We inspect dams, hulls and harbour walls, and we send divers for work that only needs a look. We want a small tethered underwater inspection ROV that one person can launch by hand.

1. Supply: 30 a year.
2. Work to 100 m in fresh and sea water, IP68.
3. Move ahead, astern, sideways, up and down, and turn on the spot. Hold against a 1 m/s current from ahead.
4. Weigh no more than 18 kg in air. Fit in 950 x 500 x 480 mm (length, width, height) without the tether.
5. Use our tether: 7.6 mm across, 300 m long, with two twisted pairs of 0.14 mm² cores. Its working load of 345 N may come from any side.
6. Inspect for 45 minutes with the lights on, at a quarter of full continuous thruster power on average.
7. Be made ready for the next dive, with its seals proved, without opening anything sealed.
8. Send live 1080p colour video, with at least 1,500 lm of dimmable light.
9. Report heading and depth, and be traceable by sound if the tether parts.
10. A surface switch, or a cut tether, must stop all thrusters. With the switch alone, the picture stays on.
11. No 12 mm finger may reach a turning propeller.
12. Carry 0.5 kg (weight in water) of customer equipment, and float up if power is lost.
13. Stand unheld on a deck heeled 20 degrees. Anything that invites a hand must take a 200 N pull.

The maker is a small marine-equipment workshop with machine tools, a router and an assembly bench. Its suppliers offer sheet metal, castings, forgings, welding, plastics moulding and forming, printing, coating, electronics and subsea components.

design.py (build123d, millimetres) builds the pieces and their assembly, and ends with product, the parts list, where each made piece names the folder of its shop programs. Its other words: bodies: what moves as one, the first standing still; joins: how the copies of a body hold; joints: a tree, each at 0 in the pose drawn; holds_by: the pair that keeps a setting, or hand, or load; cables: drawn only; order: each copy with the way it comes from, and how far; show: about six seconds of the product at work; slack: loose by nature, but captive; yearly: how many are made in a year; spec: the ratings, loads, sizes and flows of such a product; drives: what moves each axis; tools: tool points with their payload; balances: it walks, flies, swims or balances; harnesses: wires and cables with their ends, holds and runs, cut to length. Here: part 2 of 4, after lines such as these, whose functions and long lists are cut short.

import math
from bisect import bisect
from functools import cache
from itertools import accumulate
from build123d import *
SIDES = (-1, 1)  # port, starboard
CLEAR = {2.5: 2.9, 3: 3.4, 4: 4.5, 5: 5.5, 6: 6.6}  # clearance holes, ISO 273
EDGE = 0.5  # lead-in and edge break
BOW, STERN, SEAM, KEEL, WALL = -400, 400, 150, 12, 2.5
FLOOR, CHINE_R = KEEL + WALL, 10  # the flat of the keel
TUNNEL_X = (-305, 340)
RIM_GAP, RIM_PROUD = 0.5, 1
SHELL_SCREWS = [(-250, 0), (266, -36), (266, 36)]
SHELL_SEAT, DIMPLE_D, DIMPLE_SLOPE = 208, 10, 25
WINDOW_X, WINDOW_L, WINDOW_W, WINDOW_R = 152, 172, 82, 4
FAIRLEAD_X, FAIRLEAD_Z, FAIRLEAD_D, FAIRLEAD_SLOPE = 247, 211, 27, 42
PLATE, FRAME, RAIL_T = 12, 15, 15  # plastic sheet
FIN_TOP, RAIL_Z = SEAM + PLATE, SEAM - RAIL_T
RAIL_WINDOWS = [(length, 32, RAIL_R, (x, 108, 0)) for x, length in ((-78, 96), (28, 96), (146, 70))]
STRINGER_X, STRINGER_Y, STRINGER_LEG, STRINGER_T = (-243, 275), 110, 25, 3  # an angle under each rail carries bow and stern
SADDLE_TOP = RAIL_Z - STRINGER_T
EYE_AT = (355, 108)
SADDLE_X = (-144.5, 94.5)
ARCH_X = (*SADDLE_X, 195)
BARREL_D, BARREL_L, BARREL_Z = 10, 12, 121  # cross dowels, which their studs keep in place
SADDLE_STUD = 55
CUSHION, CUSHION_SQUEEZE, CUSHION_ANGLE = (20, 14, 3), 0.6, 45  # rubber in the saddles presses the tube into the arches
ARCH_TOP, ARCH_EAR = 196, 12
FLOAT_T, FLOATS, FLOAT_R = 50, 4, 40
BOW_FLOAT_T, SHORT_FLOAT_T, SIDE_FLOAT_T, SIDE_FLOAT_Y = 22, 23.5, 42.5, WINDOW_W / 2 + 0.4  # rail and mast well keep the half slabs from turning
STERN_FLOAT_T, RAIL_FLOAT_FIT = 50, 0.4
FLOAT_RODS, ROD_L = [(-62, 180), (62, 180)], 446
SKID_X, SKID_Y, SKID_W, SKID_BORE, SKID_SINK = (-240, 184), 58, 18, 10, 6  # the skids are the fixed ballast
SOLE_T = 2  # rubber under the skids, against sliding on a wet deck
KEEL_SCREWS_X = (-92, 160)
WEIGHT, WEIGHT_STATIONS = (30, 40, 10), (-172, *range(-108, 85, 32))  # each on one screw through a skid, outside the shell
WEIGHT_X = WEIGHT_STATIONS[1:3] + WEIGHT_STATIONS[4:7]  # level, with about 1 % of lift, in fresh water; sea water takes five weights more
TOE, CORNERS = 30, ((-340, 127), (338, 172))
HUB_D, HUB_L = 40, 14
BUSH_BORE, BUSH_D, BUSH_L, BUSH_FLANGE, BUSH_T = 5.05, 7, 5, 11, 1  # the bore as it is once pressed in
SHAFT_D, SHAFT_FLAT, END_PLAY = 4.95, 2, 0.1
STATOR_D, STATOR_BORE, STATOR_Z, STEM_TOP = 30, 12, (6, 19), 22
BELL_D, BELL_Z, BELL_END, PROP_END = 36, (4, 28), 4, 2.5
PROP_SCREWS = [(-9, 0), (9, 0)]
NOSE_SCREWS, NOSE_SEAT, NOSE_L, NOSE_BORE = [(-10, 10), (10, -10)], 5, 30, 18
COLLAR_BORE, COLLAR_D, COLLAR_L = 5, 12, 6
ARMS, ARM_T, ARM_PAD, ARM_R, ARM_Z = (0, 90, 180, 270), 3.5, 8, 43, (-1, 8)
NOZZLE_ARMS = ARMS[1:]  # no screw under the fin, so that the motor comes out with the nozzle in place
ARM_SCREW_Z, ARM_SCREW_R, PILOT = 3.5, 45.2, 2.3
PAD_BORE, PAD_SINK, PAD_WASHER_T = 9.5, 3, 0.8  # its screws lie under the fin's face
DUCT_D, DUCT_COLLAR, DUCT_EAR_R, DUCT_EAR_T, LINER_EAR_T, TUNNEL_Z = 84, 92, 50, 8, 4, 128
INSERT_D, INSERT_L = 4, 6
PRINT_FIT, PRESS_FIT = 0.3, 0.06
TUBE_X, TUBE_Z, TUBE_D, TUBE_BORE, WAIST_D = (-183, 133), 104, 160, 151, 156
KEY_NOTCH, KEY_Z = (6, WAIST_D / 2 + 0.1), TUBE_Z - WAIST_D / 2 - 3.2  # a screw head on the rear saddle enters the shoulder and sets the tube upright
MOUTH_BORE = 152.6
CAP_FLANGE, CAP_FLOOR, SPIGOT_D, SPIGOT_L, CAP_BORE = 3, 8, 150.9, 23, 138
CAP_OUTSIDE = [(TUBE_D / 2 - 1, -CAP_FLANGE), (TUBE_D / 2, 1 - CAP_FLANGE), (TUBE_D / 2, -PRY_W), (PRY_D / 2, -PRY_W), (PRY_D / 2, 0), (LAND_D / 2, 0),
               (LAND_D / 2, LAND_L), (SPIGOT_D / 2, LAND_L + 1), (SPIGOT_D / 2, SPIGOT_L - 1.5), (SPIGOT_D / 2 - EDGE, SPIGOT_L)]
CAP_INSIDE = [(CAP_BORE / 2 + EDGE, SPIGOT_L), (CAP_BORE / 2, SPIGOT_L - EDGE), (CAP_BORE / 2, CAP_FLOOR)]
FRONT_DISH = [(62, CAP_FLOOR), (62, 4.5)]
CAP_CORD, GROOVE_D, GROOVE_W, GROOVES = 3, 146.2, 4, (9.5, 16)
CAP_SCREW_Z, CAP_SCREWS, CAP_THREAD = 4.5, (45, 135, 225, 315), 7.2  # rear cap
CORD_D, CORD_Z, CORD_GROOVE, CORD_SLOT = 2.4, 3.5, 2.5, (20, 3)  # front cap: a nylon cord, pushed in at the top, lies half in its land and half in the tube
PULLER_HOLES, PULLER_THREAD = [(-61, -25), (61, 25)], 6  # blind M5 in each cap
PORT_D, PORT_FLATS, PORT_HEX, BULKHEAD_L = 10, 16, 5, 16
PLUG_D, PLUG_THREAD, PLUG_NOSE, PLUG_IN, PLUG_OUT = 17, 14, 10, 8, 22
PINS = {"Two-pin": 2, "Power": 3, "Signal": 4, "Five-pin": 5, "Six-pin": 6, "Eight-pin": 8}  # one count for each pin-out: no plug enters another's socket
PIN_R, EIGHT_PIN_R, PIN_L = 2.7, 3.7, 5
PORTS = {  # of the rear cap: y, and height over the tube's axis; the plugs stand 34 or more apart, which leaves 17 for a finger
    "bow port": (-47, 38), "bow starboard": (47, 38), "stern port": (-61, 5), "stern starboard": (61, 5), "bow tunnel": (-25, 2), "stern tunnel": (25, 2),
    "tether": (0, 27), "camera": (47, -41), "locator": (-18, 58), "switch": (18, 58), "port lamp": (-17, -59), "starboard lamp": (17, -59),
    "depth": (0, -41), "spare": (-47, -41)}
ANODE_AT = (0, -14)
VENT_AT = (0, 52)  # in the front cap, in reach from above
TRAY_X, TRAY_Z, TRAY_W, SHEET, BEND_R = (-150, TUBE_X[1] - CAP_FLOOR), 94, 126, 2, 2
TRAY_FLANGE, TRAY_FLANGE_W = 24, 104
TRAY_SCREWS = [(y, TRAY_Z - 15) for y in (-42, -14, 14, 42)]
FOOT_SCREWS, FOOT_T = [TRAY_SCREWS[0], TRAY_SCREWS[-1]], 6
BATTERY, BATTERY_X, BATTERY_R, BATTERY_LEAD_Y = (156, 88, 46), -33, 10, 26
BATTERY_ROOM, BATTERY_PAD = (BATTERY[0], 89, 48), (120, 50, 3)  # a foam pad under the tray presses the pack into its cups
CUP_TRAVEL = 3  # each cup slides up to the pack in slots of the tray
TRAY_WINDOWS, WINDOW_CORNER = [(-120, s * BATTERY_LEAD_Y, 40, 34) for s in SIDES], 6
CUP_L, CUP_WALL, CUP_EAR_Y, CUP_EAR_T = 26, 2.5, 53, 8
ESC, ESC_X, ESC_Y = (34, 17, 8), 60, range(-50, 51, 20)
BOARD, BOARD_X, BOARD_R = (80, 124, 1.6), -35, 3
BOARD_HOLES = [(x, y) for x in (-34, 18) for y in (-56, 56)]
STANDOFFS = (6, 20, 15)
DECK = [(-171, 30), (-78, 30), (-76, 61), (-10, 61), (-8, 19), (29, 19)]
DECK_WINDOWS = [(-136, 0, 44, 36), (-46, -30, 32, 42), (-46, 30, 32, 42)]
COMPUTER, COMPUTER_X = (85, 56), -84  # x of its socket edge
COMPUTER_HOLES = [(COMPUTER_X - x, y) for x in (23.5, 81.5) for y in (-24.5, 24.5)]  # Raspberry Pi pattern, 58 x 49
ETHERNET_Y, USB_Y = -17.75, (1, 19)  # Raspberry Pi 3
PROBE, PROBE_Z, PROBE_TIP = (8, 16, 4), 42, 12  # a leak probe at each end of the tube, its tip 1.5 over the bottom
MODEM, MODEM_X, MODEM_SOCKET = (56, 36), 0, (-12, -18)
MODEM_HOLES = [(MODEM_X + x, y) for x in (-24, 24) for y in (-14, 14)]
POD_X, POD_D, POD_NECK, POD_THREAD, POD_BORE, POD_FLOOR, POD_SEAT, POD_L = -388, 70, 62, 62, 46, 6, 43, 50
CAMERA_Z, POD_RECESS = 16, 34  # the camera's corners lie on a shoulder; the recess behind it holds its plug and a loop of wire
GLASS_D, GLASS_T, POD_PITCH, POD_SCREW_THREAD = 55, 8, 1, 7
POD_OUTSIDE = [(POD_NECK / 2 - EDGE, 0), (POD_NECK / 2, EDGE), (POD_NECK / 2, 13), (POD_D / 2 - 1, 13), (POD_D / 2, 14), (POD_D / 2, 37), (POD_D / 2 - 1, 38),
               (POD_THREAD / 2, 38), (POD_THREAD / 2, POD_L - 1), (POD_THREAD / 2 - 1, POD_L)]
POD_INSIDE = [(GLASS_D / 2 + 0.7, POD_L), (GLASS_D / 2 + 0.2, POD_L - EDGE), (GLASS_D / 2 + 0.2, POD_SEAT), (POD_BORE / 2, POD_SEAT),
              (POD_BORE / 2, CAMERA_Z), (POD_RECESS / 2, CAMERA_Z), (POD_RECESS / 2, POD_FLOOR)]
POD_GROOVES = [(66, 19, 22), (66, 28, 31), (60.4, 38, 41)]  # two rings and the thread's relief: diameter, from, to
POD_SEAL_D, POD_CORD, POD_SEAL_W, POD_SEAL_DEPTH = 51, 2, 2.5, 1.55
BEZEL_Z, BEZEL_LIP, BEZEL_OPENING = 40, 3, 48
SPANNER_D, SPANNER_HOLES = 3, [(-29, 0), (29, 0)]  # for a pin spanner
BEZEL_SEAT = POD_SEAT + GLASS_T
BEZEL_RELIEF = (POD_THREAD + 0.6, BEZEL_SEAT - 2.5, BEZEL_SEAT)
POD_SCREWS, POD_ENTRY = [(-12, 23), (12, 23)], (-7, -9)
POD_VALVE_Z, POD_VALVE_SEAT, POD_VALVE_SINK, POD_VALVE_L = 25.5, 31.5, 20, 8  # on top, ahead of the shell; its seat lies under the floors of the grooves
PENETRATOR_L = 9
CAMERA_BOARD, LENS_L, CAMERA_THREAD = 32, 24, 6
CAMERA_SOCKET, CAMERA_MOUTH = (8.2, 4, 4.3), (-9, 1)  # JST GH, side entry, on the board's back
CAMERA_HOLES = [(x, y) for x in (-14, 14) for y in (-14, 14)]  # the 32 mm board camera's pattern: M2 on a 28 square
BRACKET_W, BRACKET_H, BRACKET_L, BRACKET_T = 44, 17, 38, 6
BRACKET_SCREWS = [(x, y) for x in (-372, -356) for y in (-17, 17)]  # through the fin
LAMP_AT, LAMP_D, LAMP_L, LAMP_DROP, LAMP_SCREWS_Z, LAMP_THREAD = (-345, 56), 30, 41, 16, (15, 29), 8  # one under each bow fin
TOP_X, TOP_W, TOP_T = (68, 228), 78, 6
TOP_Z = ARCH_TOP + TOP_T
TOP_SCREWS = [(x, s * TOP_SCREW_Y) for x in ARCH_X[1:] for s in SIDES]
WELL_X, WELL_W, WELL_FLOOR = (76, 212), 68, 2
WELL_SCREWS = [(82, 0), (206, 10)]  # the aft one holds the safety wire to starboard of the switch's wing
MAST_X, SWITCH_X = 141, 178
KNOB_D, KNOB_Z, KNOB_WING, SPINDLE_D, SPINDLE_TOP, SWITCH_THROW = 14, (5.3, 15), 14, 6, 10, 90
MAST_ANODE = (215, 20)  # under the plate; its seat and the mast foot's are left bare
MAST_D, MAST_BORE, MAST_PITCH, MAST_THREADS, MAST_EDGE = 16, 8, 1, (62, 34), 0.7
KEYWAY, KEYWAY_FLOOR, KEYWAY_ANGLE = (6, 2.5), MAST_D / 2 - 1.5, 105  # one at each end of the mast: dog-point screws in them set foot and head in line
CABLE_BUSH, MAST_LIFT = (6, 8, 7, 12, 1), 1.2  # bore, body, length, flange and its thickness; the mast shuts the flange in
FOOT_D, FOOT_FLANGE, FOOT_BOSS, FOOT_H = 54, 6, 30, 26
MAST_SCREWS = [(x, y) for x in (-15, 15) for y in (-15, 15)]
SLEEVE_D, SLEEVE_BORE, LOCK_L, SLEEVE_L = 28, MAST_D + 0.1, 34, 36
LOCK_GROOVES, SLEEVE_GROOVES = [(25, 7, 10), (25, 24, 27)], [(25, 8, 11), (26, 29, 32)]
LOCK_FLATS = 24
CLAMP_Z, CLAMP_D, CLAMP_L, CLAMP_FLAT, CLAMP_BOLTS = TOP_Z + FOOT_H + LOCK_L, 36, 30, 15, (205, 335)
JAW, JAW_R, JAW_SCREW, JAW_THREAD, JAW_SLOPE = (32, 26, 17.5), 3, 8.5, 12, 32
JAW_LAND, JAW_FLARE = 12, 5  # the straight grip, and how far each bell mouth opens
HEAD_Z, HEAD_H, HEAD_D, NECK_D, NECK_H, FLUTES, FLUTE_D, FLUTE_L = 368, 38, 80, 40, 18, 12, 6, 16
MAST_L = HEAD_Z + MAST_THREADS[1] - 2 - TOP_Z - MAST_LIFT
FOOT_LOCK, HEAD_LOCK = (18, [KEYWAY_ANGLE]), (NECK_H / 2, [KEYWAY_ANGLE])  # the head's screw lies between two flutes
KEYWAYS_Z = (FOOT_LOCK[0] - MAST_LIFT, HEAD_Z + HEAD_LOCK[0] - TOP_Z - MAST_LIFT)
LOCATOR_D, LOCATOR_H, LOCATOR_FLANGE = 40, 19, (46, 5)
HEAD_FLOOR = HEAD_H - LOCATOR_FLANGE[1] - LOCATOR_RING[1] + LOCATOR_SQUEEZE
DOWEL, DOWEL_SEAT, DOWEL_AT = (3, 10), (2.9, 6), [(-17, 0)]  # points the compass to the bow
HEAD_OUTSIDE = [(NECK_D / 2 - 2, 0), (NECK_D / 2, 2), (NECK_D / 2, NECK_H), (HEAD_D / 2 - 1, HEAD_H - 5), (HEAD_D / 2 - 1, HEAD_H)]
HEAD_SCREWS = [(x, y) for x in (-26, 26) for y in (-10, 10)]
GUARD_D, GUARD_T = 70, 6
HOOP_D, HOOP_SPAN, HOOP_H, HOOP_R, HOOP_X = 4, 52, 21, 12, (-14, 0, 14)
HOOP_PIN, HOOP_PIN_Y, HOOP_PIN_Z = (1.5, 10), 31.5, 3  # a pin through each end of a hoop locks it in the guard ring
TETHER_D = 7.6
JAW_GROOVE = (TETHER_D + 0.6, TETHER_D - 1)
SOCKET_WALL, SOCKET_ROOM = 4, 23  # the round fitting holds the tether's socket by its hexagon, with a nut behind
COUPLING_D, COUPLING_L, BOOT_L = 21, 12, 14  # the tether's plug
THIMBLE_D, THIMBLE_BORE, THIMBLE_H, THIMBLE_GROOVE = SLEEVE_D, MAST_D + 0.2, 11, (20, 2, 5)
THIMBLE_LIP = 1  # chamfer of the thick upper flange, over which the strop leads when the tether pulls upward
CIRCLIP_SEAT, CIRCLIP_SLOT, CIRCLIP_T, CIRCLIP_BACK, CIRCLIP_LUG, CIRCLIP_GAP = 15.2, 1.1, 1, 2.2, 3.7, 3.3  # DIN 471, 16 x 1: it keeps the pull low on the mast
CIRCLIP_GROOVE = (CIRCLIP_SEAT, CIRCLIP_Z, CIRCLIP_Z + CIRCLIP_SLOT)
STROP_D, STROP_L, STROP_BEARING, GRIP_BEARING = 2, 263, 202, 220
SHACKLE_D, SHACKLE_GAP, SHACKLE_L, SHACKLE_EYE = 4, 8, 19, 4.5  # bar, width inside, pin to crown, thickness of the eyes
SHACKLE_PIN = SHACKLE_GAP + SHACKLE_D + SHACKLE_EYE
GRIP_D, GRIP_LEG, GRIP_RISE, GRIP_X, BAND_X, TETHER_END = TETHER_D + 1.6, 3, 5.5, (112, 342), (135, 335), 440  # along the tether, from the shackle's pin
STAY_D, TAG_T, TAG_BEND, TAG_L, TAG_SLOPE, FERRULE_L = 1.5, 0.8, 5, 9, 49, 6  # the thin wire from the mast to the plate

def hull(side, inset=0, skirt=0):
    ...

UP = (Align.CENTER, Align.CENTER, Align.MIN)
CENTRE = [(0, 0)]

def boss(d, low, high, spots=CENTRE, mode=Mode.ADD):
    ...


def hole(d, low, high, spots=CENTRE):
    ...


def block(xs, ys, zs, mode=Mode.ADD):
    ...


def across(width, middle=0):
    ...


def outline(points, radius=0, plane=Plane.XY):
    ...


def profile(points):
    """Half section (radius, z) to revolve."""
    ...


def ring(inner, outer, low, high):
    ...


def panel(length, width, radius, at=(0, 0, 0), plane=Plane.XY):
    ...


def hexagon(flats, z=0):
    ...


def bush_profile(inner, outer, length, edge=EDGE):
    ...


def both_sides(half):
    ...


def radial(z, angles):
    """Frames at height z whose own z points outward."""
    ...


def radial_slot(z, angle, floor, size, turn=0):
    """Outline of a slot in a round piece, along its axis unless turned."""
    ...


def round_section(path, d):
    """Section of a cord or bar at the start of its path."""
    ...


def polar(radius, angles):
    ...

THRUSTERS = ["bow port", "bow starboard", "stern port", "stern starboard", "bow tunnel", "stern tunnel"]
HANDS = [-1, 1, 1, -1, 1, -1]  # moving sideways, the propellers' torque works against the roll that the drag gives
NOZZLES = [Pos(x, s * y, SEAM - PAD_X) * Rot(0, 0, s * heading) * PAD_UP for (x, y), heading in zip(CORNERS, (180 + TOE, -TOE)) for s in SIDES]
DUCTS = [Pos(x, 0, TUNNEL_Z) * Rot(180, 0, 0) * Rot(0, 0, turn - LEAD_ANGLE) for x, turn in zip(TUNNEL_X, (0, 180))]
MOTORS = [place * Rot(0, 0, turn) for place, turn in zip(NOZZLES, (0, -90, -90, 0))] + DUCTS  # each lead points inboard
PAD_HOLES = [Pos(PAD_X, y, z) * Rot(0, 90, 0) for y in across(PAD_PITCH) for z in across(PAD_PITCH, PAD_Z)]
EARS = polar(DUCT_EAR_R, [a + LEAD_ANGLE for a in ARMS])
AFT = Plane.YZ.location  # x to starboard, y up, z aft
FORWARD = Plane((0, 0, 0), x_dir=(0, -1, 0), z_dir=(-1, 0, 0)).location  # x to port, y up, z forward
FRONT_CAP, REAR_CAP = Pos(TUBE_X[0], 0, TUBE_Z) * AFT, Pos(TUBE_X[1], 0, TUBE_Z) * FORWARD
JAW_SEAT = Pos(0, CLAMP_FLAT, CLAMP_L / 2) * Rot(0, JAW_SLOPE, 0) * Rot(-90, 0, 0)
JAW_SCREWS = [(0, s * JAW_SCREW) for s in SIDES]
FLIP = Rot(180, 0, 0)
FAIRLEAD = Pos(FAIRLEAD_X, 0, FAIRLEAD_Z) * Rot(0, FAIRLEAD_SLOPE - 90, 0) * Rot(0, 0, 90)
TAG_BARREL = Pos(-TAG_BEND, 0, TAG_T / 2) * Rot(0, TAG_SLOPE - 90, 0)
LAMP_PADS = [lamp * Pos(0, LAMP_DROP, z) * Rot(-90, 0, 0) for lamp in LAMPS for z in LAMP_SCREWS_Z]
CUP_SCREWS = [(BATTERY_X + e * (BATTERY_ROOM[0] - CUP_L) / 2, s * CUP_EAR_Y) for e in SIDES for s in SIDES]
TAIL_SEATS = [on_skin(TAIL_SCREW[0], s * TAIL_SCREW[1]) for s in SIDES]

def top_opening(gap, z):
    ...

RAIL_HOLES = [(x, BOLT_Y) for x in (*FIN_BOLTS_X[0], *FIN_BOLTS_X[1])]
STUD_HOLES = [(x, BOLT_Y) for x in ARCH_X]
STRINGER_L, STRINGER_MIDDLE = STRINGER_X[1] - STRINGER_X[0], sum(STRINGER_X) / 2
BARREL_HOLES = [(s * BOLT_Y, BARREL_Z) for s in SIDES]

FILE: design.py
def end_cap(inside):
    """Its z runs into the tube, from the face that meets the tube's end."""
    with BuildPart() as cap:
        revolve(profile([(0, -CAP_FLANGE), *CAP_OUTSIDE, *inside, (0, inside[-1][1])]), Axis.Z)
        for z in GROOVES:
            revolve(ring(GROOVE_D, TUBE_D, z, z + GROOVE_W), Axis.Z, mode=Mode.SUBTRACT)
        hole(5, -CAP_FLANGE, PULLER_THREAD - CAP_FLANGE, PULLER_HOLES)
    return cap.part


def make_front_cap():
    with BuildPart() as cap:
        add(end_cap(CAP_INSIDE + FRONT_DISH))
        revolve(ring(MOUTH_BORE - CORD_GROOVE, TUBE_D, *across(CORD_GROOVE, CORD_Z)), Axis.Z, mode=Mode.SUBTRACT)
        hole(PORT_D, -CAP_FLANGE, CAP_FLOOR, [VENT_AT])
    return cap.part


def make_locking_cord():
    """Its tail stands out of the tube's slot, with a bead to pull it by."""
    with BuildPart() as cord:
        with BuildLine() as path:
            turn = CenterArc((0, 0), MOUTH_BORE / 2, 100, 345)
            bend = JernArc(turn @ 1, turn % 1, 12, -70)
        sweep(round_section(turn, CORD_D), path.wire())
        with Locations(bend @ 1):
            Sphere(3.5)
    return cord.part


CAP_PORTS = [(-y, z) for y, z in PORTS.values()]
CAP_TRAY_HOLES = [(-y, z - TUBE_Z) for y, z in (*TRAY_SCREWS, (0, PROBE_Z))]
CAP_ANODE_HOLE = [(-ANODE_AT[0], ANODE_AT[1])]


def make_rear_cap():
    with BuildPart() as cap:
        add(end_cap(CAP_INSIDE))
        with Locations(*radial(CAP_SCREW_Z, CAP_SCREWS)):
            hole(3, SPIGOT_D / 2 - CAP_THREAD, TUBE_D)
        hole(PORT_D, -CAP_FLANGE, CAP_FLOOR, CAP_PORTS)
        hole(3, CAP_FLOOR - CAP_THREAD, CAP_FLOOR, CAP_TRAY_HOLES)
        hole(4, -CAP_FLANGE, CAP_THREAD - CAP_FLANGE, CAP_ANODE_HOLE)
    return cap.part


def cup_slots():
    with BuildSketch() as sketch:
        with Locations(*CUP_SCREWS):
            SlotCenterToCenter(CUP_TRAVEL, CLEAR[3])
    return sketch.sketch


def make_tray():
    front, rear = TRAY_X
    with BuildPart() as tray:
        with BuildSketch(Plane.XZ):
            with Locations((sum(TRAY_X) / 2, -TRAY_FLANGE)):
                RectangleRounded(rear - front, 2 * TRAY_FLANGE, BEND_R + SHEET)
                RectangleRounded(rear - front - 2 * SHEET, 2 * (TRAY_FLANGE - SHEET), BEND_R, mode=Mode.SUBTRACT)
                Rectangle(400, 100, align=(Align.CENTER, Align.MAX), mode=Mode.SUBTRACT)
        extrude(amount=TRAY_FLANGE_W / 2, both=True)
        extrude(outline(both_sides(TRAY_SIDE)), -SHEET)
        for x, y, length, width in TRAY_WINDOWS:
            extrude(panel(length, width, WINDOW_CORNER, (x, y, 0)), -SHEET, mode=Mode.SUBTRACT)
        hole(CLEAR[3], -SHEET, 0, STACK_HOLES)
        extrude(cup_slots(), -SHEET, mode=Mode.SUBTRACT)
        with Locations(AFT):
            hole(CLEAR[3], rear - SHEET, rear, [(y, z - TRAY_Z) for y, z in TRAY_SCREWS])
            hole(CLEAR[3], front, front + SHEET, [(y, z - TRAY_Z) for y, z in FOOT_SCREWS])
    return tray.part


TRAY_SIDE = [(TRAY_X[0] + 10, TRAY_FLANGE_W / 2), (TRAY_X[0] + 22, TRAY_W / 2), (TRAY_X[1] - 22, TRAY_W / 2), (TRAY_X[1] - 10, TRAY_FLANGE_W / 2)]
STACK_HOLES = [(BOARD_X + x, y) for x, y in BOARD_HOLES]


def make_tray_foot():
    """Carries the tray's free end on the tube's bore."""
    with BuildPart() as foot:
        with BuildSketch() as side:
            Circle(TUBE_BORE / 2 - PRINT_FIT)
            with Locations((0, TRAY_Z - TUBE_Z)):
                Rectangle(TUBE_D, TUBE_D, align=(Align.CENTER, Align.MIN), mode=Mode.SUBTRACT)
            fillet(side.vertices(), 4)
        extrude(amount=FOOT_T)
        extrude(panel(64, 34, 10, (0, -38, 0)), FOOT_T, mode=Mode.SUBTRACT)
        hole(3, 0, FOOT_T, [(y, z - TUBE_Z) for y, z in (*FOOT_SCREWS, (0, PROBE_Z))])
    return foot.part


def make_battery_cup():
    """Takes one end of the pack; its z runs along the pack, and its ears lie under the tray."""
    width, height = BATTERY_ROOM[1:]
    with BuildPart() as cup:
        extrude(panel(width + 2 * CUP_WALL, 2 * (height + CUP_WALL), BATTERY_R + CUP_WALL, (0, 0, -CUP_WALL)), CUP_L + CUP_WALL)
        block(across(2 * CUP_EAR_Y + 12), (-CUP_EAR_T, 0), (-CUP_WALL, CUP_L))
        extrude(panel(width, 2 * height, BATTERY_R), CUP_L, mode=Mode.SUBTRACT)
        extrude(panel(width - 14, 2 * height - 16, BATTERY_R), -CUP_WALL, mode=Mode.SUBTRACT)
        block(across(TUBE_D), (0, TUBE_D), (-CUP_WALL, CUP_L), Mode.SUBTRACT)
        with Locations(Pos(0, 0, CUP_L / 2) * Rot(90, 0, 0)):
            hole(INSERT_D, 0, CUP_EAR_T, [(s * CUP_EAR_Y, 0) for s in SIDES])
    return cup.part


def make_computer_deck():
    with BuildPart() as deck:
        extrude(outline(both_sides(DECK), 3), SHEET)
        for x, y, length, width in DECK_WINDOWS:
            extrude(panel(length, width, WINDOW_CORNER, (x, y, 0)), SHEET, mode=Mode.SUBTRACT)
        hole(CLEAR[3], 0, SHEET, STACK_HOLES)
        hole(CLEAR[2.5], 0, SHEET, COMPUTER_HOLES + MODEM_HOLES)
    return deck.part


def bare_board():
    with BuildPart() as board:
        extrude(panel(*BOARD[:2], BOARD_R), BOARD[2])
        hole(3.2, 0, BOARD[2], BOARD_HOLES)
    return board.part


def make_power_board():
    return bare_board()


def make_control_board():
    return bare_board()


def make_battery():
    with BuildPart() as pack:
        extrude(panel(*BATTERY[1:], BATTERY_R, plane=Plane.YZ), BATTERY[0] / 2, both=True)
    return pack.part


def make_battery_pad():
    with BuildPart() as pad:
        Box(*BATTERY_PAD, align=UP)
    return pad.part


def make_speed_controller():
    with BuildPart() as esc:
        extrude(panel(*ESC[:2], 2), ESC[2])
        with GridLocations(0, 3, 1, 4):
            block(across(ESC[0] - 12), across(1.5), (ESC[2] - 1.5, ESC[2]), Mode.SUBTRACT)
    return esc.part


def make_computer():
    with BuildPart() as computer:
        extrude(panel(*COMPUTER, 3, (-COMPUTER[0] / 2, 0, 0)), 1.6)
        block((-21, 0), across(16, ETHERNET_Y), (1.6, 15))
        for y in USB_Y:
            block((-17, 0), across(14, y), (1.6, 16))
        block((-64, -40), across(24), (1.6, 9))  # processor under its sink
        block((-44, -32), (21, COMPUTER[1] / 2), (1.6, 7.6))  # supply and serial port
        hole(2.7, 0, 1.6, [(x - COMPUTER_X, y) for x, y in COMPUTER_HOLES])
    return computer.part


def make_modem():
    front, rear = across(MODEM[0])
    with BuildPart() as modem:
        extrude(panel(*MODEM, 2), 1.6)
        block((front, front + 21), across(16), (1.6, 15))  # Ethernet
        block((-3, 17), across(22), (1.6, 8))  # screened line driver
        block((rear - 5, rear), across(9), (1.6, 6))  # line and supply
        hole(2.7, 0, 1.6, [(x - MODEM_X, y) for x, y in MODEM_HOLES])
    return modem.part


def port_fitting(flats, barrel, length, thread=CAP_FLANGE + CAP_FLOOR):
    """M10 stem, a hexagon over its face seal, and a barrel."""
    with BuildPart() as fitting:
        boss(PORT_D, -thread, 0)
        extrude(hexagon(flats), PORT_HEX)
        boss(barrel, PORT_HEX, length)
        chamfer(fitting.edges().group_by(Axis.Z)[-1], EDGE)
    return fitting.part


def contacts(pins, low, high, play=0, mode=Mode.ADD):
    """A ring of pins round an off-centre key; no two counts have their pins in the same places."""
    d, radius = 2 if pins < 4 else 1, PIN_R if pins < 8 else EIGHT_PIN_R
    boss(d + play, low, high, polar(radius, [(90 + 360 * k) / pins for k in range(pins)]), mode)
    block(across(1 + play, 0.5), across(1.6 + play), (low, high), mode)


def make_bulkhead(pins):
    with BuildPart() as socket:
        add(port_fitting(PORT_FLATS, PLUG_THREAD, BULKHEAD_L))
        hole(PLUG_NOSE + 0.1, BULKHEAD_L - PLUG_IN - EDGE, BULKHEAD_L)  # the plug's O-ring seals in this bore
        contacts(pins, 1, BULKHEAD_L, 0.1, Mode.SUBTRACT)
    return socket.part


def plug_head(pins, d, length):
    with BuildPart() as head:
        boss(d, -PLUG_IN, length - PLUG_IN)
        chamfer(head.edges().filter_by(GeomType.CIRCLE), EDGE)
        hole(3, length - PLUG_IN - 11, length - PLUG_IN, polar(d / 2 + 0.8, range(0, 360, 45)))
        revolve(ring(PLUG_NOSE, PLUG_THREAD, -PLUG_IN, 0), Axis.Z, mode=Mode.SUBTRACT)
        contacts(pins, -PLUG_IN - PIN_L, -PLUG_IN)
    return head.part


def make_plug(pins):
    with BuildPart() as plug:
        add(plug_head(pins, PLUG_D, 20))
        boss(12, 0, PLUG_OUT)  # potted back shell
    return plug.part


def make_tether_plug():
    with BuildPart() as plug:
        add(plug_head(PINS["Eight-pin"], COUPLING_D, COUPLING_L))
        Cone(6, TETHER_D / 2 + 0.7, BOOT_L, align=UP)  # moulded boot
    return plug.part


def make_blanking_plug():
    with BuildPart() as plug:
        boss(PORT_D, -CAP_FLANGE - CAP_FLOOR, 0)
        extrude(hexagon(PORT_FLATS), PORT_HEX)
    return plug.part


def make_depth_sensor():
    with BuildPart() as sensor:
        add(port_fitting(PORT_FLATS, 14, 10))
        hole(4, 7, 10)
    return sensor.part


def make_penetrator():
    """The cable's jacket ends in its potting: only the four cores go on into the pod."""
    return port_fitting(14, 12, PENETRATOR_L, POD_FLOOR)


def make_leak_probe():
    with BuildPart() as probe:
        extrude(panel(*PROBE[:2], 1, (0, PROBE[1] / 2 - PROBE_TIP, 0)), PROBE[2])
        hole(CLEAR[3], 0, PROBE[2])
    return probe.part


def make_anode():
    with BuildPart() as anode:
        revolve(bush_profile(CLEAR[4], 24, 7, 1.5), Axis.Z)
    return anode.part


# ---------------------------------------------------------------- camera pod
def make_pod_body():
    with BuildPart() as pod:
        revolve(profile([(0, 0), *POD_OUTSIDE, *POD_INSIDE, (0, POD_FLOOR)]), Axis.Z)
        for d, low, high in POD_GROOVES:
            revolve(ring(d, POD_D + 2, low, high), Axis.Z, mode=Mode.SUBTRACT)
        revolve(ring(POD_SEAL_D - POD_SEAL_W, POD_SEAL_D + POD_SEAL_W, POD_SEAT - POD_SEAL_DEPTH, POD_SEAT), Axis.Z, mode=Mode.SUBTRACT)
        hole(PORT_D, 0, POD_FLOOR, [POD_ENTRY])
        with Locations(*radial(POD_VALVE_Z, [90])):
            hole(PORT_D, 0, POD_D)
            hole(POD_VALVE_SINK, POD_VALVE_SEAT, POD_D)
        hole(4, 0, POD_SCREW_THREAD, POD_SCREWS)
        hole(2, CAMERA_Z - CAMERA_THREAD, CAMERA_Z, CAMERA_HOLES)
    return pod.part


BEZEL_OUTSIDE = [(POD_D / 2 - EDGE, BEZEL_Z), (POD_D / 2, BEZEL_Z + EDGE), (POD_D / 2, BEZEL_SEAT + BEZEL_LIP - 2), (POD_D / 2 - 2, BEZEL_SEAT + BEZEL_LIP)]
BEZEL_MOUTH = [(BEZEL_OPENING / 2 + 2, BEZEL_SEAT + BEZEL_LIP), (BEZEL_OPENING / 2, BEZEL_SEAT + BEZEL_LIP - 2), (BEZEL_OPENING / 2, BEZEL_SEAT)]


def make_pod_bezel():
    with BuildPart() as bezel:
        revolve(profile([*BEZEL_OUTSIDE, *BEZEL_MOUTH, (POD_THREAD / 2, BEZEL_SEAT), (POD_THREAD / 2, BEZEL_Z)]), Axis.Z)
        hole(*BEZEL_RELIEF)
        hole(SPANNER_D, BEZEL_SEAT, BEZEL_SEAT + BEZEL_LIP, SPANNER_HOLES)
    return bezel.part


def make_window():
    with BuildPart() as glass:
        revolve(bush_profile(0, GLASS_D, GLASS_T), Axis.Z)
    return glass.part


def make_camera():
    (width, depth, height), (x, y) = CAMERA_SOCKET, CAMERA_MOUTH
    with BuildPart() as camera:
        extrude(panel(CAMERA_BOARD, CAMERA_BOARD, 2), 1.6)
        block(across(15), across(15), (1.6, 10))
        boss(14, 10, 1.6 + LENS_L)
        hole(9, 0.6 + LENS_L, 1.6 + LENS_L)
        hole(2.2, 0, 1.6, CAMERA_HOLES)
        block(across(width, x), (y - depth, y), (-height, 0))
    return camera.part


def make_lamp():
    """Its z runs forward; the foot on top has two M3 threads."""
    with BuildPart() as lamp:
        revolve(bush_profile(0, LAMP_D, LAMP_L, 1.5), Axis.Z)
        block(across(10), (0, LAMP_DROP), (LAMP_SCREWS_Z[0] - 5, LAMP_SCREWS_Z[1] + 5))
        hole(LAMP_D - 7, LAMP_L - 1.5, LAMP_L)  # window
        with Locations(*[spot for z in LAMP_SCREWS_Z for spot in radial(z, [90])]):
            hole(3, LAMP_DROP - LAMP_THREAD, LAMP_DROP)
    return lamp.part


def make_pod_bracket():
    with BuildPart() as bracket:
        extrude(panel(BRACKET_L, BRACKET_W, 2, (BRACKET_L / 2, 0, 0)), BRACKET_H)
        block((BRACKET_T, BRACKET_L), across(BRACKET_W), (BRACKET_T, BRACKET_H), Mode.SUBTRACT)
        hole(CLEAR[4], 0, BRACKET_T, [(x - POD_X, y) for x, y in BRACKET_SCREWS])
        with Locations(AFT):
            hole(CLEAR[4], 0, BRACKET_T, [(y, z - PLATE) for y, z in POD_SCREWS])
    return bracket.part


# ---------------------------------------------------------------- top plate and mast
FOOT_HOLES = [(MAST_X + x, y) for x, y in MAST_SCREWS]


def make_top_plate():
    with BuildPart() as plate:
        extrude(panel(TOP_X[1] - TOP_X[0], TOP_W, 5, (sum(TOP_X) / 2, 0, 0)), TOP_T)
        hole(CLEAR[6], 0, TOP_T, TOP_SCREWS)
        hole(CLEAR[4], 0, TOP_T, FOOT_HOLES)
        hole(4, 0, TOP_T, [MAST_ANODE])
        hole(3, 0, TOP_T, WELL_SCREWS)
        hole(CABLE_BUSH[1] + 0.4, 0, TOP_T, [(MAST_X, 0)])
        hole(PORT_D, 0, TOP_T, [(SWITCH_X, 0)])
    return plate.part


def make_mast_well():
    """The sunk black pan round the mast, with the round fitting into which the tether is plugged."""
    with BuildPart() as well:
        extrude(top_opening(0, 0), 30)
        add(Pos(0, 0, RIM_PROUD - TOP_Z) * hull(1), mode=Mode.INTERSECT)
        floor = panel(WELL_X[1] - WELL_X[0], WELL_W, 2, (sum(WELL_X) / 2, 0, WELL_FLOOR))
        brim = panel(WINDOW_L - 7, WINDOW_W - 7, 2, (WINDOW_X, 0, 8))
        loft([floor.face(), brim.face()], mode=Mode.SUBTRACT)
        extrude(brim, 20, mode=Mode.SUBTRACT)
        fitting = Pos(0, 0, -TOP_Z) * FAIRLEAD
        with Locations(fitting):
            Sphere(FAIRLEAD_D / 2)
            hole(SOCKET_ROOM, PORT_HEX, FAIRLEAD_D)
            hole(SOCKET_ROOM, -FAIRLEAD_D, -SOCKET_WALL)
            hole(PORT_D + PRINT_FIT, -SOCKET_WALL, 0)
        extrude(fitting * hexagon(PORT_FLATS + PRINT_FIT), PORT_HEX, mode=Mode.SUBTRACT)
        hole(FOOT_D + 1, 0, 10, [(MAST_X, 0)])
        hole(2 * KNOB_WING + 2, 0, 10, [(SWITCH_X, 0)])
        hole(19, 0, WELL_FLOOR, TOP_SCREWS)
        hole(CLEAR[3], 0, WELL_FLOOR, WELL_SCREWS)
    return well.part


def make_main_switch():
    """The fixed half; its spindle, stops and detents are inside"""
    return port_fitting(14, SPINDLE_D, SPINDLE_TOP, TOP_T + 3)


def make_switch_knob():
    """Its wing points to port for on, and aft for off."""
    low, high = KNOB_Z
    with BuildPart() as knob:
        boss(KNOB_D, low, high)
        chamfer(knob.edges().group_by(Axis.Z)[-1], 1)
        extrude(panel(4, KNOB_WING, 1.5, (0, -KNOB_WING / 2, low)), high - low - 2)
        hole(SPINDLE_D + 0.1, low, SPINDLE_TOP)
    return knob.part


FOOT_OUTSIDE = [(FOOT_D / 2, 0), (FOOT_D / 2, FOOT_FLANGE - 1), (FOOT_D / 2 - 1, FOOT_FLANGE), (FOOT_BOSS / 2 + 1, FOOT_FLANGE),
                (FOOT_BOSS / 2, FOOT_FLANGE + 1), (FOOT_BOSS / 2, FOOT_H - 1), (FOOT_BOSS / 2 - 1, FOOT_H)]


def make_mast_foot():
    with BuildPart() as foot:
        revolve(profile([(MAST_D / 2, 0), *FOOT_OUTSIDE, (MAST_D / 2, FOOT_H)]), Axis.Z)
        hole(CLEAR[4], 0, FOOT_FLANGE, MAST_SCREWS)
        with Locations(*radial(*FOOT_LOCK)):
            hole(4, 0, FOOT_BOSS)
    return foot.part


def make_cable_bush():
    """Guards the locator's lead where it leaves the mast"""
    bore, body, length, flange, thickness = CABLE_BUSH
    with BuildPart() as bush:
        boss(body, -length, 0)
        boss(flange, 0, thickness)
        hole(bore, -length, thickness)
    return bush.part


def make_mast_tube():
    with BuildPart() as mast:
        revolve(bush_profile(MAST_BORE, MAST_D, MAST_L, MAST_EDGE), Axis.Z)
        revolve(ring(CIRCLIP_SEAT, MAST_D + 2, *CIRCLIP_GROOVE[1:]), Axis.Z, mode=Mode.SUBTRACT)
        for z in KEYWAYS_Z:
            extrude(radial_slot(z, KEYWAY_ANGLE, KEYWAY_FLOOR, KEYWAY), MAST_D, mode=Mode.SUBTRACT)
    return mast.part


def make_lock_collar():
    with BuildPart() as collar:
        revolve(bush_profile(MAST_D, SLEEVE_D, LOCK_L, 1), Axis.Z)
        for d, low, high in LOCK_GROOVES:
            revolve(ring(d, SLEEVE_D + 2, low, high), Axis.Z, mode=Mode.SUBTRACT)
        with PolarLocations(0, 2):  # spanner flats
            block((LOCK_FLATS / 2, SLEEVE_D), across(SLEEVE_D), across(16, LOCK_L / 2), Mode.SUBTRACT)
    return collar.part


def make_tether_collar():
    with BuildPart() as collar:
        revolve(bush_profile(SLEEVE_BORE, CLAMP_D, CLAMP_L, 3), Axis.Z)
        block(across(CLAMP_D), (CLAMP_FLAT, CLAMP_D), (0, CLAMP_L), Mode.SUBTRACT)
        with Locations(*radial(CLAMP_L / 2, CLAMP_BOLTS)):
            hole(8, 0, CLAMP_D)
        with Locations(JAW_SEAT):
            hole(4, -JAW_THREAD, 0, JAW_SCREWS)
    return collar.part


def make_tether_jaw():
    """Its round groove is shallower than the tether, which it presses on the collar's flat, and ends in two bell mouths."""
    (width, depth), land, end = JAW_GROOVE, JAW_LAND / 2, JAW[0] / 2
    with BuildPart() as jaw:
        extrude(panel(*JAW[:2], JAW_R), JAW[2])
        with BuildSketch(Plane.XY.offset(depth - width / 2)):
            with BuildLine():
                Line((-land, width / 2), (land, width / 2))
                for s in SIDES:
                    TangentArc((s * land, width / 2), (s * end, width / 2 + JAW_FLARE), tangent=(s, 0))
                Polyline((-end, width / 2 + JAW_FLARE), (-end, 0), (end, 0), (end, width / 2 + JAW_FLARE))
            make_face()
        revolve(axis=Axis((0, 0, depth - width / 2), (1, 0, 0)), mode=Mode.SUBTRACT)
        block(across(JAW[0]), across(TETHER_D), (0, depth - width / 2), Mode.SUBTRACT)
        hole(CLEAR[4], 0, JAW[2], JAW_SCREWS)
    return jaw.part


def make_mast_sleeve():
    with BuildPart() as sleeve:
        revolve(bush_profile(SLEEVE_BORE, SLEEVE_D, SLEEVE_L, 1), Axis.Z)
        for d, low, high in SLEEVE_GROOVES:
            revolve(ring(d, SLEEVE_D + 2, low, high), Axis.Z, mode=Mode.SUBTRACT)
        with Locations(*radial(SLEEVE_L / 2, [270])):
            hole(4, 0, SLEEVE_D)
    return sleeve.part


def make_mast_thimble():
    """Turns on the mast between sleeve and circlip; the strop's eye is spliced round its groove."""
    with BuildPart() as thimble:
        revolve(bush_profile(THIMBLE_BORE, THIMBLE_D, THIMBLE_H), Axis.Z)
        (d, low, high), rim = THIMBLE_GROOVE, THIMBLE_D / 2
        revolve(profile([(d / 2, low), (rim, low), (rim, high + THIMBLE_LIP), (rim - THIMBLE_LIP, high), (d / 2, high)]), Axis.Z, mode=Mode.SUBTRACT)
    return thimble.part


FLUTE_SPOTS = polar(NECK_D / 2 + FLUTE_D / 2 - 1.5, range(0, 360, 360 // FLUTES))
HEAD_INSIDE = [(LOCATOR_FLANGE[0] / 2 + 0.2, HEAD_H), (LOCATOR_FLANGE[0] / 2 + 0.2, HEAD_FLOOR), (MAST_D / 2, HEAD_FLOOR)]
HEAD_PILOT = 8


def make_mast_head():
    with BuildPart() as head:
        revolve(profile([(MAST_D / 2, 0), *HEAD_OUTSIDE, *HEAD_INSIDE]), Axis.Z)
        hole(FLUTE_D, 0, FLUTE_L, FLUTE_SPOTS)
        hole(PILOT, HEAD_H - HEAD_PILOT, HEAD_H, HEAD_SCREWS)
        hole(DOWEL_SEAT[0], HEAD_FLOOR - DOWEL_SEAT[1], HEAD_FLOOR, DOWEL_AT)
        with Locations(*radial(*HEAD_LOCK)):
            hole(4, 0, NECK_D)
    return head.part


def make_head_ring():
    with BuildPart() as plate:
        revolve(ring(LOCATOR_D + 1, HEAD_D, 0, SHEET), Axis.Z)
        hole(CLEAR[3], 0, SHEET, HEAD_SCREWS)
    return plate.part


HOOP_LOCKS = [Pos(x, s * HOOP_PIN_Y, HOOP_PIN_Z) * Rot(-s * 90, 0, 0) for x in HOOP_X for s in SIDES]


def make_guard_ring():
    with BuildPart() as guard:
        revolve(profile([(LOCATOR_D / 2 + 1, 0), (GUARD_D / 2, 0), (GUARD_D / 2, GUARD_T - 2), (GUARD_D / 2 - 2, GUARD_T), (LOCATOR_D / 2 + 1, GUARD_T)]), Axis.Z)
        hole(HOOP_D + 0.2, 1, GUARD_T, [(x, y) for x in HOOP_X for y in across(HOOP_SPAN)])
        with Locations(*HOOP_LOCKS):
            hole(HOOP_PIN[0], -HOOP_PIN[1], 5)
        hole(3.2, 0, GUARD_T, HEAD_SCREWS)
        hole(6.2, GUARD_T - 2, GUARD_T, HEAD_SCREWS)
    return guard.part


def make_guard_hoop():
    left, right = across(HOOP_SPAN)
    with BuildPart() as hoop:
        with BuildLine(Plane.YZ):
            FilletPolyline((left, 0), (left, HOOP_H), (right, HOOP_H), (right, 0), radius=HOOP_R)
        with BuildSketch():
            with Locations((0, left)):
                Circle(HOOP_D / 2)
        sweep()
        with Locations(Pos(0, 0, HOOP_PIN_Z - 1) * Rot(-90, 0, 0)):
            hole(HOOP_PIN[0] + 0.2, -HOOP_SPAN, HOOP_SPAN)
    return hoop.part


def make_locator():
    with BuildPart() as locator:
        boss(LOCATOR_D, 0, LOCATOR_H - 2)
        fillet(locator.edges().group_by(Axis.Z)[-1], 9)
        boss(18, 0, LOCATOR_H)
        boss(LOCATOR_FLANGE[0], -LOCATOR_FLANGE[1], 0)
        chamfer(locator.edges().group_by(Axis.Z)[0], EDGE)
        hole(DOWEL[0] + 0.1, -LOCATOR_FLANGE[1], -2, DOWEL_AT)
    return locator.part

def make_stay_tag():
    """A ring tag, its crimp barrel bent up in line with the wire."""
    with BuildPart() as tag:
        boss(7, 0, TAG_T)
        block((-TAG_BEND - TAG_T / 2, 0), across(3), (0, TAG_T))
        hole(3.2, 0, TAG_T)
        with Locations(TAG_BARREL):
            block(across(TAG_T), across(3), (0, 3))
            boss(STAY_D + 2, 2.5, TAG_L)
            hole(STAY_D, 3, TAG_L)
    return tag.part


def make_stay_ferrule():
    with BuildPart() as ferrule:
        with BuildSketch():
            SlotCenterToCenter(STAY_D, STAY_D + 1.6, rotation=90)
            SlotCenterToCenter(STAY_D, STAY_D, rotation=90, mode=Mode.SUBTRACT)
        extrude(amount=FERRULE_L)
    return ferrule.part


# ---------------------------------------------------------------- the tether's termination
# The tether's pull, 345 N at most, goes by a braided grip, a shackle and a spliced strop to the mast; the jaw and the plug hold only its slack end.
def spliced_eye(d, seat, throat):
    """An eye of cord round the diameter seat; its legs meet in a tapered splice at x = throat."""
    radius, half = (seat + d) / 2, 0.55 * d
    leaves = math.degrees(math.acos(radius / math.hypot(throat, half)) + math.atan2(half, throat))
    with BuildPart() as eye:
        with BuildLine() as path:
            leg = Line((throat, half), polar(radius, [leaves])[0])
            bight = CenterArc((0, 0), radius, leaves, 360 - 2 * leaves)
            Line(bight @ 1, (throat, -half))
        sweep(round_section(leg, d), path.wire())
        with Locations(Pos(throat - d / 2, 0, 0) * AFT):
            Cone(1.3 * d, 0.45 * d, 10 * d, align=UP)
    return eye.part


def make_tether_strop():
    """One eye is lock-spliced round the thimble, too short to climb its flange; the other takes the shackle's pin."""
    mast_throat, pin_throat = 18, 16
    with BuildPart() as strop:
        add(spliced_eye(STROP_D, THIMBLE_GROOVE[0], mast_throat))
        add(Pos(STROP_L, 0, 0) * Rot(0, 0, 180) * spliced_eye(STROP_D, SHACKLE_D, pin_throat))
        with Locations(AFT):
            boss(STROP_D, mast_throat + STROP_D, STROP_L - pin_throat - STROP_D)
    return strop.part


def make_shackle():
    """Its pin lies along z."""
    half = (SHACKLE_GAP + SHACKLE_D) / 2
    with BuildPart() as shackle:
        with BuildLine() as path:
            leg = Line((0, 0, half), (SHACKLE_L - half, 0, half))
            crown = ThreePointArc(leg @ 1, (SHACKLE_L, 0, 0), (SHACKLE_L - half, 0, -half))
            Line(crown @ 1, (0, 0, -half))
        sweep(round_section(leg, SHACKLE_D), path.wire())
        for s in SIDES:
            boss(2 * SHACKLE_D + 1, *across(SHACKLE_EYE, s * half))
        hole(SHACKLE_D, -2 * half, 0)
        hole(SHACKLE_D + 0.2, 0, 2 * half)
    return shackle.part


def make_shackle_pin():
    with BuildPart() as pin:
        boss(SHACKLE_D, -SHACKLE_PIN, 0)
        boss(SHACKLE_D + 3, 0, 1)
        extrude(panel(6, 6, 2, (0, 3.5, 0), Plane.XZ), 1, both=True)
        with Locations(*radial(4, [90])):
            hole(2, -2, 2)  # for a mousing wire
    return pin.part


def make_tether_grip():
    throat = 25
    with BuildPart() as grip:
        add(Pos(SHACKLE_L, 0, 0) * spliced_eye(GRIP_LEG, SHACKLE_D, throat))
        with Locations(AFT):
            boss(GRIP_LEG, SHACKLE_L + throat + GRIP_LEG, GRIP_X[0] + 16)
            boss(GRIP_D, *GRIP_X, [(0, GRIP_RISE)])
            hole(TETHER_D, *GRIP_X, [(0, GRIP_RISE)])
    return grip.part


def make_tether_band():
    """Seizes an end of the grip."""
    with BuildPart() as band:
        revolve(ring(GRIP_D, GRIP_D + 2.4, -3.5, 3.5), Axis.Z)
        block((GRIP_D / 2 + 0.5, GRIP_D / 2 + 6), across(6), across(7))
    return band.part


# ---------------------------------------------------------------- standard parts
CAP_HEADS = {2: (3.8, 1.5), 2.5: (4.5, 2), 3: (5.5, 2.5), 4: (7, 3), 5: (8.5, 4)}  # ISO 4762: head, key
BUTTON_HEADS = {3: (5.7, 1.65, 2), 4: (7.6, 2.2, 2.5), 5: (9.5, 2.75, 3), 6: (10.5, 3.3, 4)}  # ISO 7380: head, height, key
HEXAGON_HEADS = {5: (8, 3.5), 8: (13, 5.3)}  # ISO 4017, threaded to the head: flats, height
LOCK_NUTS = {4: (7, 3.2, 5), 5: (8, 4.7, 6.2), 6: (10, 5.2, 7)}  # ISO 10511: flats, hexagon's height, height
NUTS = {2.5: (5, 2), 3: (5.5, 2.4), 5: (8, 4.7), 10: (16, 5)}  # ISO 4032, and ISO 4035 for M10: flats, height


def make_cap_screw(d, length):
    head, key = CAP_HEADS[d]
    with BuildPart() as screw:
        revolve(profile([(0, -length), (0.4 * d, -length), (d / 2, 0.1 * d - length), (d / 2, 0),
                         (head / 2, 0), (head / 2, 0.9 * d), (head / 2 - 0.1 * d, d), (0, d)]), Axis.Z)
        extrude(hexagon(key, d), -0.55 * d, mode=Mode.SUBTRACT)
    return screw.part


def make_button_screw(d, length):
    head, height, key = BUTTON_HEADS[d]
    with BuildPart() as screw:
        with BuildSketch(Plane.XZ):
            with BuildLine():
                Polyline((0.62 * key, height), (0, height), (0, -length), (d / 2, -length), (d / 2, 0), (head / 2, 0), (head / 2, 0.15 * height))
                RadiusArc((0.62 * key, height), (head / 2, 0.15 * height), 0.6 * head)
            make_face()
        revolve(axis=Axis.Z)
        extrude(hexagon(key, height), -0.6 * height, mode=Mode.SUBTRACT)
    return screw.part


def make_tapping_screw(length):
    with BuildPart() as screw:
        revolve(profile([(0, -length), (0.3, -length), (1.45, 2.3 - length), (1.45, 0), (2.75, 0), (2.75, 1.4), (1.8, 2.4), (0, 2.4)]), Axis.Z)
        with PolarLocations(0, 2, angular_range=180):
            block(across(3), across(0.7), (1.1, 2.4), Mode.SUBTRACT)
    return screw.part


def make_set_screw(d, length):
    with BuildPart() as screw:
        boss(d, -length, 0)
        chamfer(screw.edges().group_by(Axis.Z)[0], 0.12 * d)
        extrude(hexagon(d / 2), -d / 2, mode=Mode.SUBTRACT)
    return screw.part


DOG = (2.4, 2)  # ISO 4028, M4: diameter and length of the point


def make_dog_screw(length):
    with BuildPart() as screw:
        add(make_set_screw(4, length - DOG[1]))
        boss(DOG[0], -length, DOG[1] - length)
    return screw.part


def make_dowel(d, length):
    with BuildPart() as dowel:
        revolve(bush_profile(0, d, length, 0.1 * d), Axis.Z)
    return dowel.part


def make_circlip():
    inner = CIRCLIP_SEAT / 2
    with BuildPart() as clip:
        boss(CIRCLIP_SEAT + 1.6 * CIRCLIP_BACK, 0, CIRCLIP_T, [(0, -0.2 * CIRCLIP_BACK)])
        block(across(3 * CIRCLIP_GAP), (0, inner + CIRCLIP_LUG), (0, CIRCLIP_T))
        boss(CIRCLIP_SEAT + 2 * CIRCLIP_LUG, 0, CIRCLIP_T, mode=Mode.INTERSECT)
        hole(CIRCLIP_SEAT, 0, CIRCLIP_T)
        block(across(CIRCLIP_GAP), (0, CIRCLIP_SEAT), (0, CIRCLIP_T), Mode.SUBTRACT)
        hole(1.7, 0, CIRCLIP_T, polar(inner + 2, (70, 110)))  # for the pliers
    return clip.part


def make_hexagon_bolt(d, length):
    flats, height = HEXAGON_HEADS[d]
    with BuildPart() as bolt:
        extrude(hexagon(flats), height)
        revolve(bush_profile(0, 1.17 * flats, height, d / 8), Axis.Z, mode=Mode.INTERSECT)
        boss(d, -length, 0)
        chamfer(bolt.edges().group_by(Axis.Z)[0], d / 10)
    return bolt.part


def make_lock_nut(d):
    flats, body, height = LOCK_NUTS[d]
    with BuildPart() as nut:
        extrude(hexagon(flats), body)
        boss(flats - 0.5, body, height)
        hole(d, 0, height)
    return nut.part


def make_nut(d):
    flats, height = NUTS[d]
    with BuildPart() as nut:
        extrude(hexagon(flats), height)
        hole(d, 0, height)
    return nut.part


def make_washer(bore, outside, thickness):
    with BuildPart() as washer:
        revolve(ring(bore, outside, 0, thickness), Axis.Z)
    return washer.part


def make_barrel_nut():
    with BuildPart() as nut:
        boss(BARREL_D, *across(BARREL_L))
        chamfer(nut.edges().filter_by(GeomType.CIRCLE), EDGE)
        with Locations(Rot(90, 0, 0)):
            hole(5, -BARREL_D, BARREL_D)
        block(across(1.5), across(BARREL_D), (BARREL_L / 2 - 1.5, BARREL_L / 2), Mode.SUBTRACT)  # the slot runs along the thread
    return nut.part


def make_insert(d, outside, length):
    with BuildPart() as insert:
        revolve(ring(d, outside, -length, 0), Axis.Z)
    return insert.part


def make_rod(d, length):
    with BuildPart() as rod:
        boss(d, -length, 0)
    return rod.part


STUD_L = 5


def make_standoff(d, length):
    with BuildPart() as standoff:
        extrude(hexagon(d + 2.5), length)
        boss(d, -STUD_L, 0)
        hole(d, length - STUD_L, length)
    return standoff.part


def make_o_ring(bore, cord):
    with BuildPart() as seal:
        Torus((bore + cord) / 2, cord / 2)
    return seal.part


def make_eye_bolt():
    with BuildPart() as eye:
        boss(6, -20, 0)
        boss(13, 0, 4)
        with Locations(Pos(0, 0, 11) * Rot(90, 0, 0)):
            Torus(7.5, 2.5)
    return eye.part


# ---------------------------------------------------------------- where each copy stands
def spread(frames, spots=CENTRE, z=0, turn=Location()):
    return [frame * Pos(x, y, z) * turn for frame in frames for x, y in spots]


def on_port(names):
    return [Pos(TUBE_X[1] + CAP_FLANGE, PORTS[name][0], TUBE_Z + PORTS[name][1]) * AFT for name in names]


def on_both_sides(x, thickness):
    return [Pos(x + thickness, 0, 0) * FORWARD, Pos(x, 0, 0) * AFT]


def on_rod_ends(offset):
    return spread([AFT], FLOAT_RODS, PACK_X[0] - offset, FLIP) + spread([AFT], FLOAT_RODS, PACK_X[1] + offset)


HERE = [Location()]
LIGHTS = ["port lamp", "starboard lamp"]
SERVES = dict(zip(PINS, (["switch"], THRUSTERS, ["locator"], LIGHTS, ["camera"], ["tether"])))  # the ports of each kind of connector
NOSES = spread(MOTORS, z=-HUB_L, turn=FLIP * Rot(0, 0, 90))
COLLARS = spread(MOTORS, z=-HUB_L - BUSH_T - END_PLAY - COLLAR_L)
PADS = [nozzle * spot for nozzle in NOZZLES for spot in PAD_HOLES]
TUNNELS = [Pos(x, 0, 0) for x in TUNNEL_X]
RAIL_BOLTS = [(x, s * y) for x, y in RAIL_HOLES for s in SIDES]
SKID_SCREWS = [(x, s * SKID_Y) for x in SADDLE_X for s in SIDES]
KEEL_SCREWS = [(x, s * SKID_Y) for x in KEEL_SCREWS_X for s in SIDES]
WEIGHTS = [Pos(x, s * (SKID_Y - SKID_W / 2), KEEL - WEIGHT[2] / 2) * Rot(s * 90, 0, 0) for x in WEIGHT_X for s in SIDES]
ARM_SCREWS = [[housing * arm for arm in radial(ARM_SCREW_Z, arms)] for housings, arms in ((NOZZLES, NOZZLE_ARMS), (DUCTS, ARMS)) for housing in housings]
STUDS = [(x, s * y) for x, y in STUD_HOLES for s in SIDES]
SADDLE_STUDS, ARCH_BOLTS = STUDS[:4], STUDS[4:]  # the last arch stands on two bolts that are locked in the stringers, heads down
FLOAT_X = SADDLE_X[0] + FRAME / 2
FLOAT_END = FLOAT_X + FLOATS * FLOAT_T
PACK_X = (FLOAT_X - FRAME - BOW_FLOAT_T, ARCH_X[2] + FRAME / 2 + STERN_FLOAT_T)  # ends of the pack of floats and arches
MAST, CLAMP, HEAD_TOP = [Pos(MAST_X, 0, 0)], Pos(MAST_X, 0, CLAMP_Z), HEAD_Z + HEAD_H
ANODES = [Pos(TUBE_X[1] + CAP_FLANGE, ANODE_AT[0], TUBE_Z + ANODE_AT[1]) * AFT, Pos(*MAST_ANODE, ARCH_TOP) * FLIP]
PROBES = [Pos(TRAY_X[0], 0, PROBE_Z) * AFT, Pos(TRAY_X[1] - STANDOFFS[1], 0, PROBE_Z) * FORWARD]
STAY_BEARING = Rot(0, 0, math.degrees(math.atan2(WELL_SCREWS[1][1], WELL_SCREWS[1][0] - MAST_X)))
SWITCH, TAG = Pos(SWITCH_X, 0, TOP_Z), Pos(*WELL_SCREWS[1], TOP_Z + WELL_FLOOR) * STAY_BEARING
STAY_EYE = Pos(MAST_X, 0, TOP_Z + FOOT_H + sum(LOCK_GROOVES[1][1:]) / 2) * STAY_BEARING
FERRULE = STAY_EYE * Pos(SLEEVE_D / 2 + 7, 0, -4) * Rot(0, 90 + TAG_SLOPE, 0)
PLACES = {
    "Upper shell": HERE,
    "Lower shell": HERE,
    "Bow fins": spread(HERE, z=SEAM),
    "Stern fins": spread(HERE, z=SEAM),
    "Side rail": [Pos(0, 0, SEAM) * FLIP, Pos(0, 0, RAIL_Z)],
    "Stringer": [Pos(STRINGER_MIDDLE, s * STRINGER_Y, RAIL_Z) * turn for s, turn in zip(SIDES, (Rot(0, 180, 0), FLIP))],
    "Saddle": [Pos(x - FRAME / 2, 0, 0) * AFT for x in SADDLE_X],
    "Arch": [Pos(x - FRAME / 2, 0, 0) * AFT for x in ARCH_X],
    "Float": [Pos(FLOAT_X + k * FLOAT_T, 0, 0) * AFT for k in range(FLOATS)],
    "Bow float": [Pos(PACK_X[0], 0, 0) * AFT],
    "Short float": on_both_sides(FLOAT_END, SHORT_FLOAT_T),
    "Side float": [place for k in range(2) for place in on_both_sides(ARCH_X[1] + FRAME / 2 + k * SIDE_FLOAT_T, SIDE_FLOAT_T)],
    "Stern float": on_both_sides(PACK_X[1] - STERN_FLOAT_T, STERN_FLOAT_T),
    "Rail float": spread(HERE, [(x, s * y) for *_, (x, y, _) in RAIL_WINDOWS[:2] for s in SIDES], RAIL_Z),
    "Cushion": [Pos(x, 0, TUBE_Z) * AFT * Rot(0, 0, s * CUSHION_ANGLE) for x in SADDLE_X for s in SIDES],
    "Skid": [Pos(0, s * SKID_Y, KEEL) * FLIP for s in SIDES],
    "Skid sole": [Pos(0, s * SKID_Y, SOLE_T) * FLIP for s in SIDES],
    "Trim weight": WEIGHTS,
    "Shell post": spread(HERE, SHELL_SCREWS, FIN_TOP),
    "Shell screw": spread(HERE, SHELL_SCREWS, SHELL_SEAT),
    "Tail screw": TAIL_SEATS,
    "Post screw": spread(HERE, SHELL_SCREWS, SEAM, FLIP),
    "Rail bolt": spread(HERE, RAIL_BOLTS, FIN_TOP + 1),
    "Arch bolt": spread(HERE, ARCH_BOLTS, SADDLE_TOP - 1, FLIP),
    "Saddle stud": spread(HERE, SADDLE_STUDS, BARREL_Z - BARREL_D / 2 + SADDLE_STUD),
    "Stud nut": spread(HERE, STUDS, RAIL_Z),
    "Key screw": [Pos(SADDLE_X[1] + FRAME / 2, 0, KEY_Z) * AFT],
    "Washer": spread(HERE, RAIL_BOLTS + STUDS, FIN_TOP) + spread(HERE, RAIL_BOLTS + ARCH_BOLTS, SADDLE_TOP, FLIP) + spread(HERE, KEEL_SCREWS, FLOOR),
    "Lock nut": spread(HERE, RAIL_BOLTS, SADDLE_TOP - 1, FLIP) + on_rod_ends(1.6) + spread(HERE, STUDS, FIN_TOP + 1) + spread(HERE, KEEL_SCREWS, FLOOR + 1),
    "Barrel nut": spread([Pos(x, 0, 0) * AFT for x in SADDLE_X], BARREL_HOLES),
    "Float rod": spread([AFT], FLOAT_RODS, (sum(PACK_X) + ROD_L) / 2),
    "Large washer": on_rod_ends(0) + spread(HERE, TOP_SCREWS, TOP_Z),
    "Keel insert": spread(HERE, SKID_SCREWS, FLOOR, FLIP),
    "Skid screw": spread(HERE, SKID_SCREWS, SKID_SINK, FLIP),
    "Keel screw": spread(HERE, KEEL_SCREWS, SKID_SINK, FLIP),
    "Weight screw": spread(WEIGHTS, z=-SKID_W, turn=FLIP),
    "Eye bolt": [Pos(EYE_AT[0], s * EYE_AT[1], FIN_TOP) * Rot(0, 0, s * TOE) for s in SIDES],
    "Eye nut": [Pos(EYE_AT[0], s * EYE_AT[1], SEAM) * FLIP for s in SIDES],
    "Nozzle": NOZZLES,
    "Bow duct": DUCTS[:1],
    "Stern duct": DUCTS[1:],
    "Bow liner": spread(TUNNELS[:1], z=FIN_TOP),
    "Stern liner": spread(TUNNELS[1:], z=FIN_TOP),
    "Motor base": MOTORS,
    "Bush": [motor * seat for motor in MOTORS for seat in (Pos(0, 0, STEM_TOP), Pos(0, 0, -HUB_L) * FLIP)],
    "Stator": MOTORS,
    "Rotor": MOTORS,
    "Shaft collar": COLLARS,
    "Collar screw": spread(COLLARS, z=COLLAR_L / 2, turn=Rot(0, 90, 0) * Pos(0, 0, SHAFT_FLAT + 4)),
    "Right propeller": [motor for motor, hand in zip(MOTORS, HANDS) if hand > 0],
    "Left propeller": [motor for motor, hand in zip(MOTORS, HANDS) if hand < 0],
    "Propeller screw": spread(MOTORS, PROP_SCREWS, BELL_Z[1] + PROP_END),
    "Nose cone": NOSES,
    "Nose screw": spread(NOSES, NOSE_SCREWS, NOSE_SEAT),
    "Arm screw": spread(sum(ARM_SCREWS, []), z=ARM_SCREW_R),
    "Insert": PADS + spread(TUNNELS, EARS, SEAM) + spread(HERE, CUP_SCREWS, TRAY_Z - SHEET),
    "Pad washer": spread(PADS + LAMP_PADS, z=PLATE - PAD_SINK),
    "Pad screw": spread(PADS + LAMP_PADS, z=PLATE - PAD_SINK + PAD_WASHER_T),
    "Duct screw": spread(TUNNELS, EARS, FIN_TOP + LINER_EAR_T),
    "Pressure tube": [FRONT_CAP],
    "Front cap": [FRONT_CAP],
    "Rear cap": [REAR_CAP],
    "Cap seal": [cap * Pos(0, 0, z + GROOVE_W / 2) for cap in (FRONT_CAP, REAR_CAP) for z in GROOVES],
    "Cap screw": spread([REAR_CAP * spot for spot in radial(CAP_SCREW_Z, CAP_SCREWS)], z=TUBE_D / 2),
    "Locking cord": spread([FRONT_CAP], z=CORD_Z),
    **{f"{kind} bulkhead": on_port(names) for kind, names in SERVES.items()},
    **{f"{kind} plug": spread(on_port(names), z=BULKHEAD_L) for kind, names in SERVES.items()},
    "Blanking plug": on_port(["spare"]),
    "Depth sensor": on_port(["depth"]),
    "Vent plug": spread([FRONT_CAP], [VENT_AT], -CAP_FLANGE, FLIP),
    "Anode": ANODES,
    "Anode screw": spread(ANODES, z=7),
    "Tray": spread(HERE, z=TRAY_Z),
    "Tray foot": [Pos(TRAY_X[0] - FOOT_T, 0, TUBE_Z) * AFT],
    "Leak probe": PROBES,
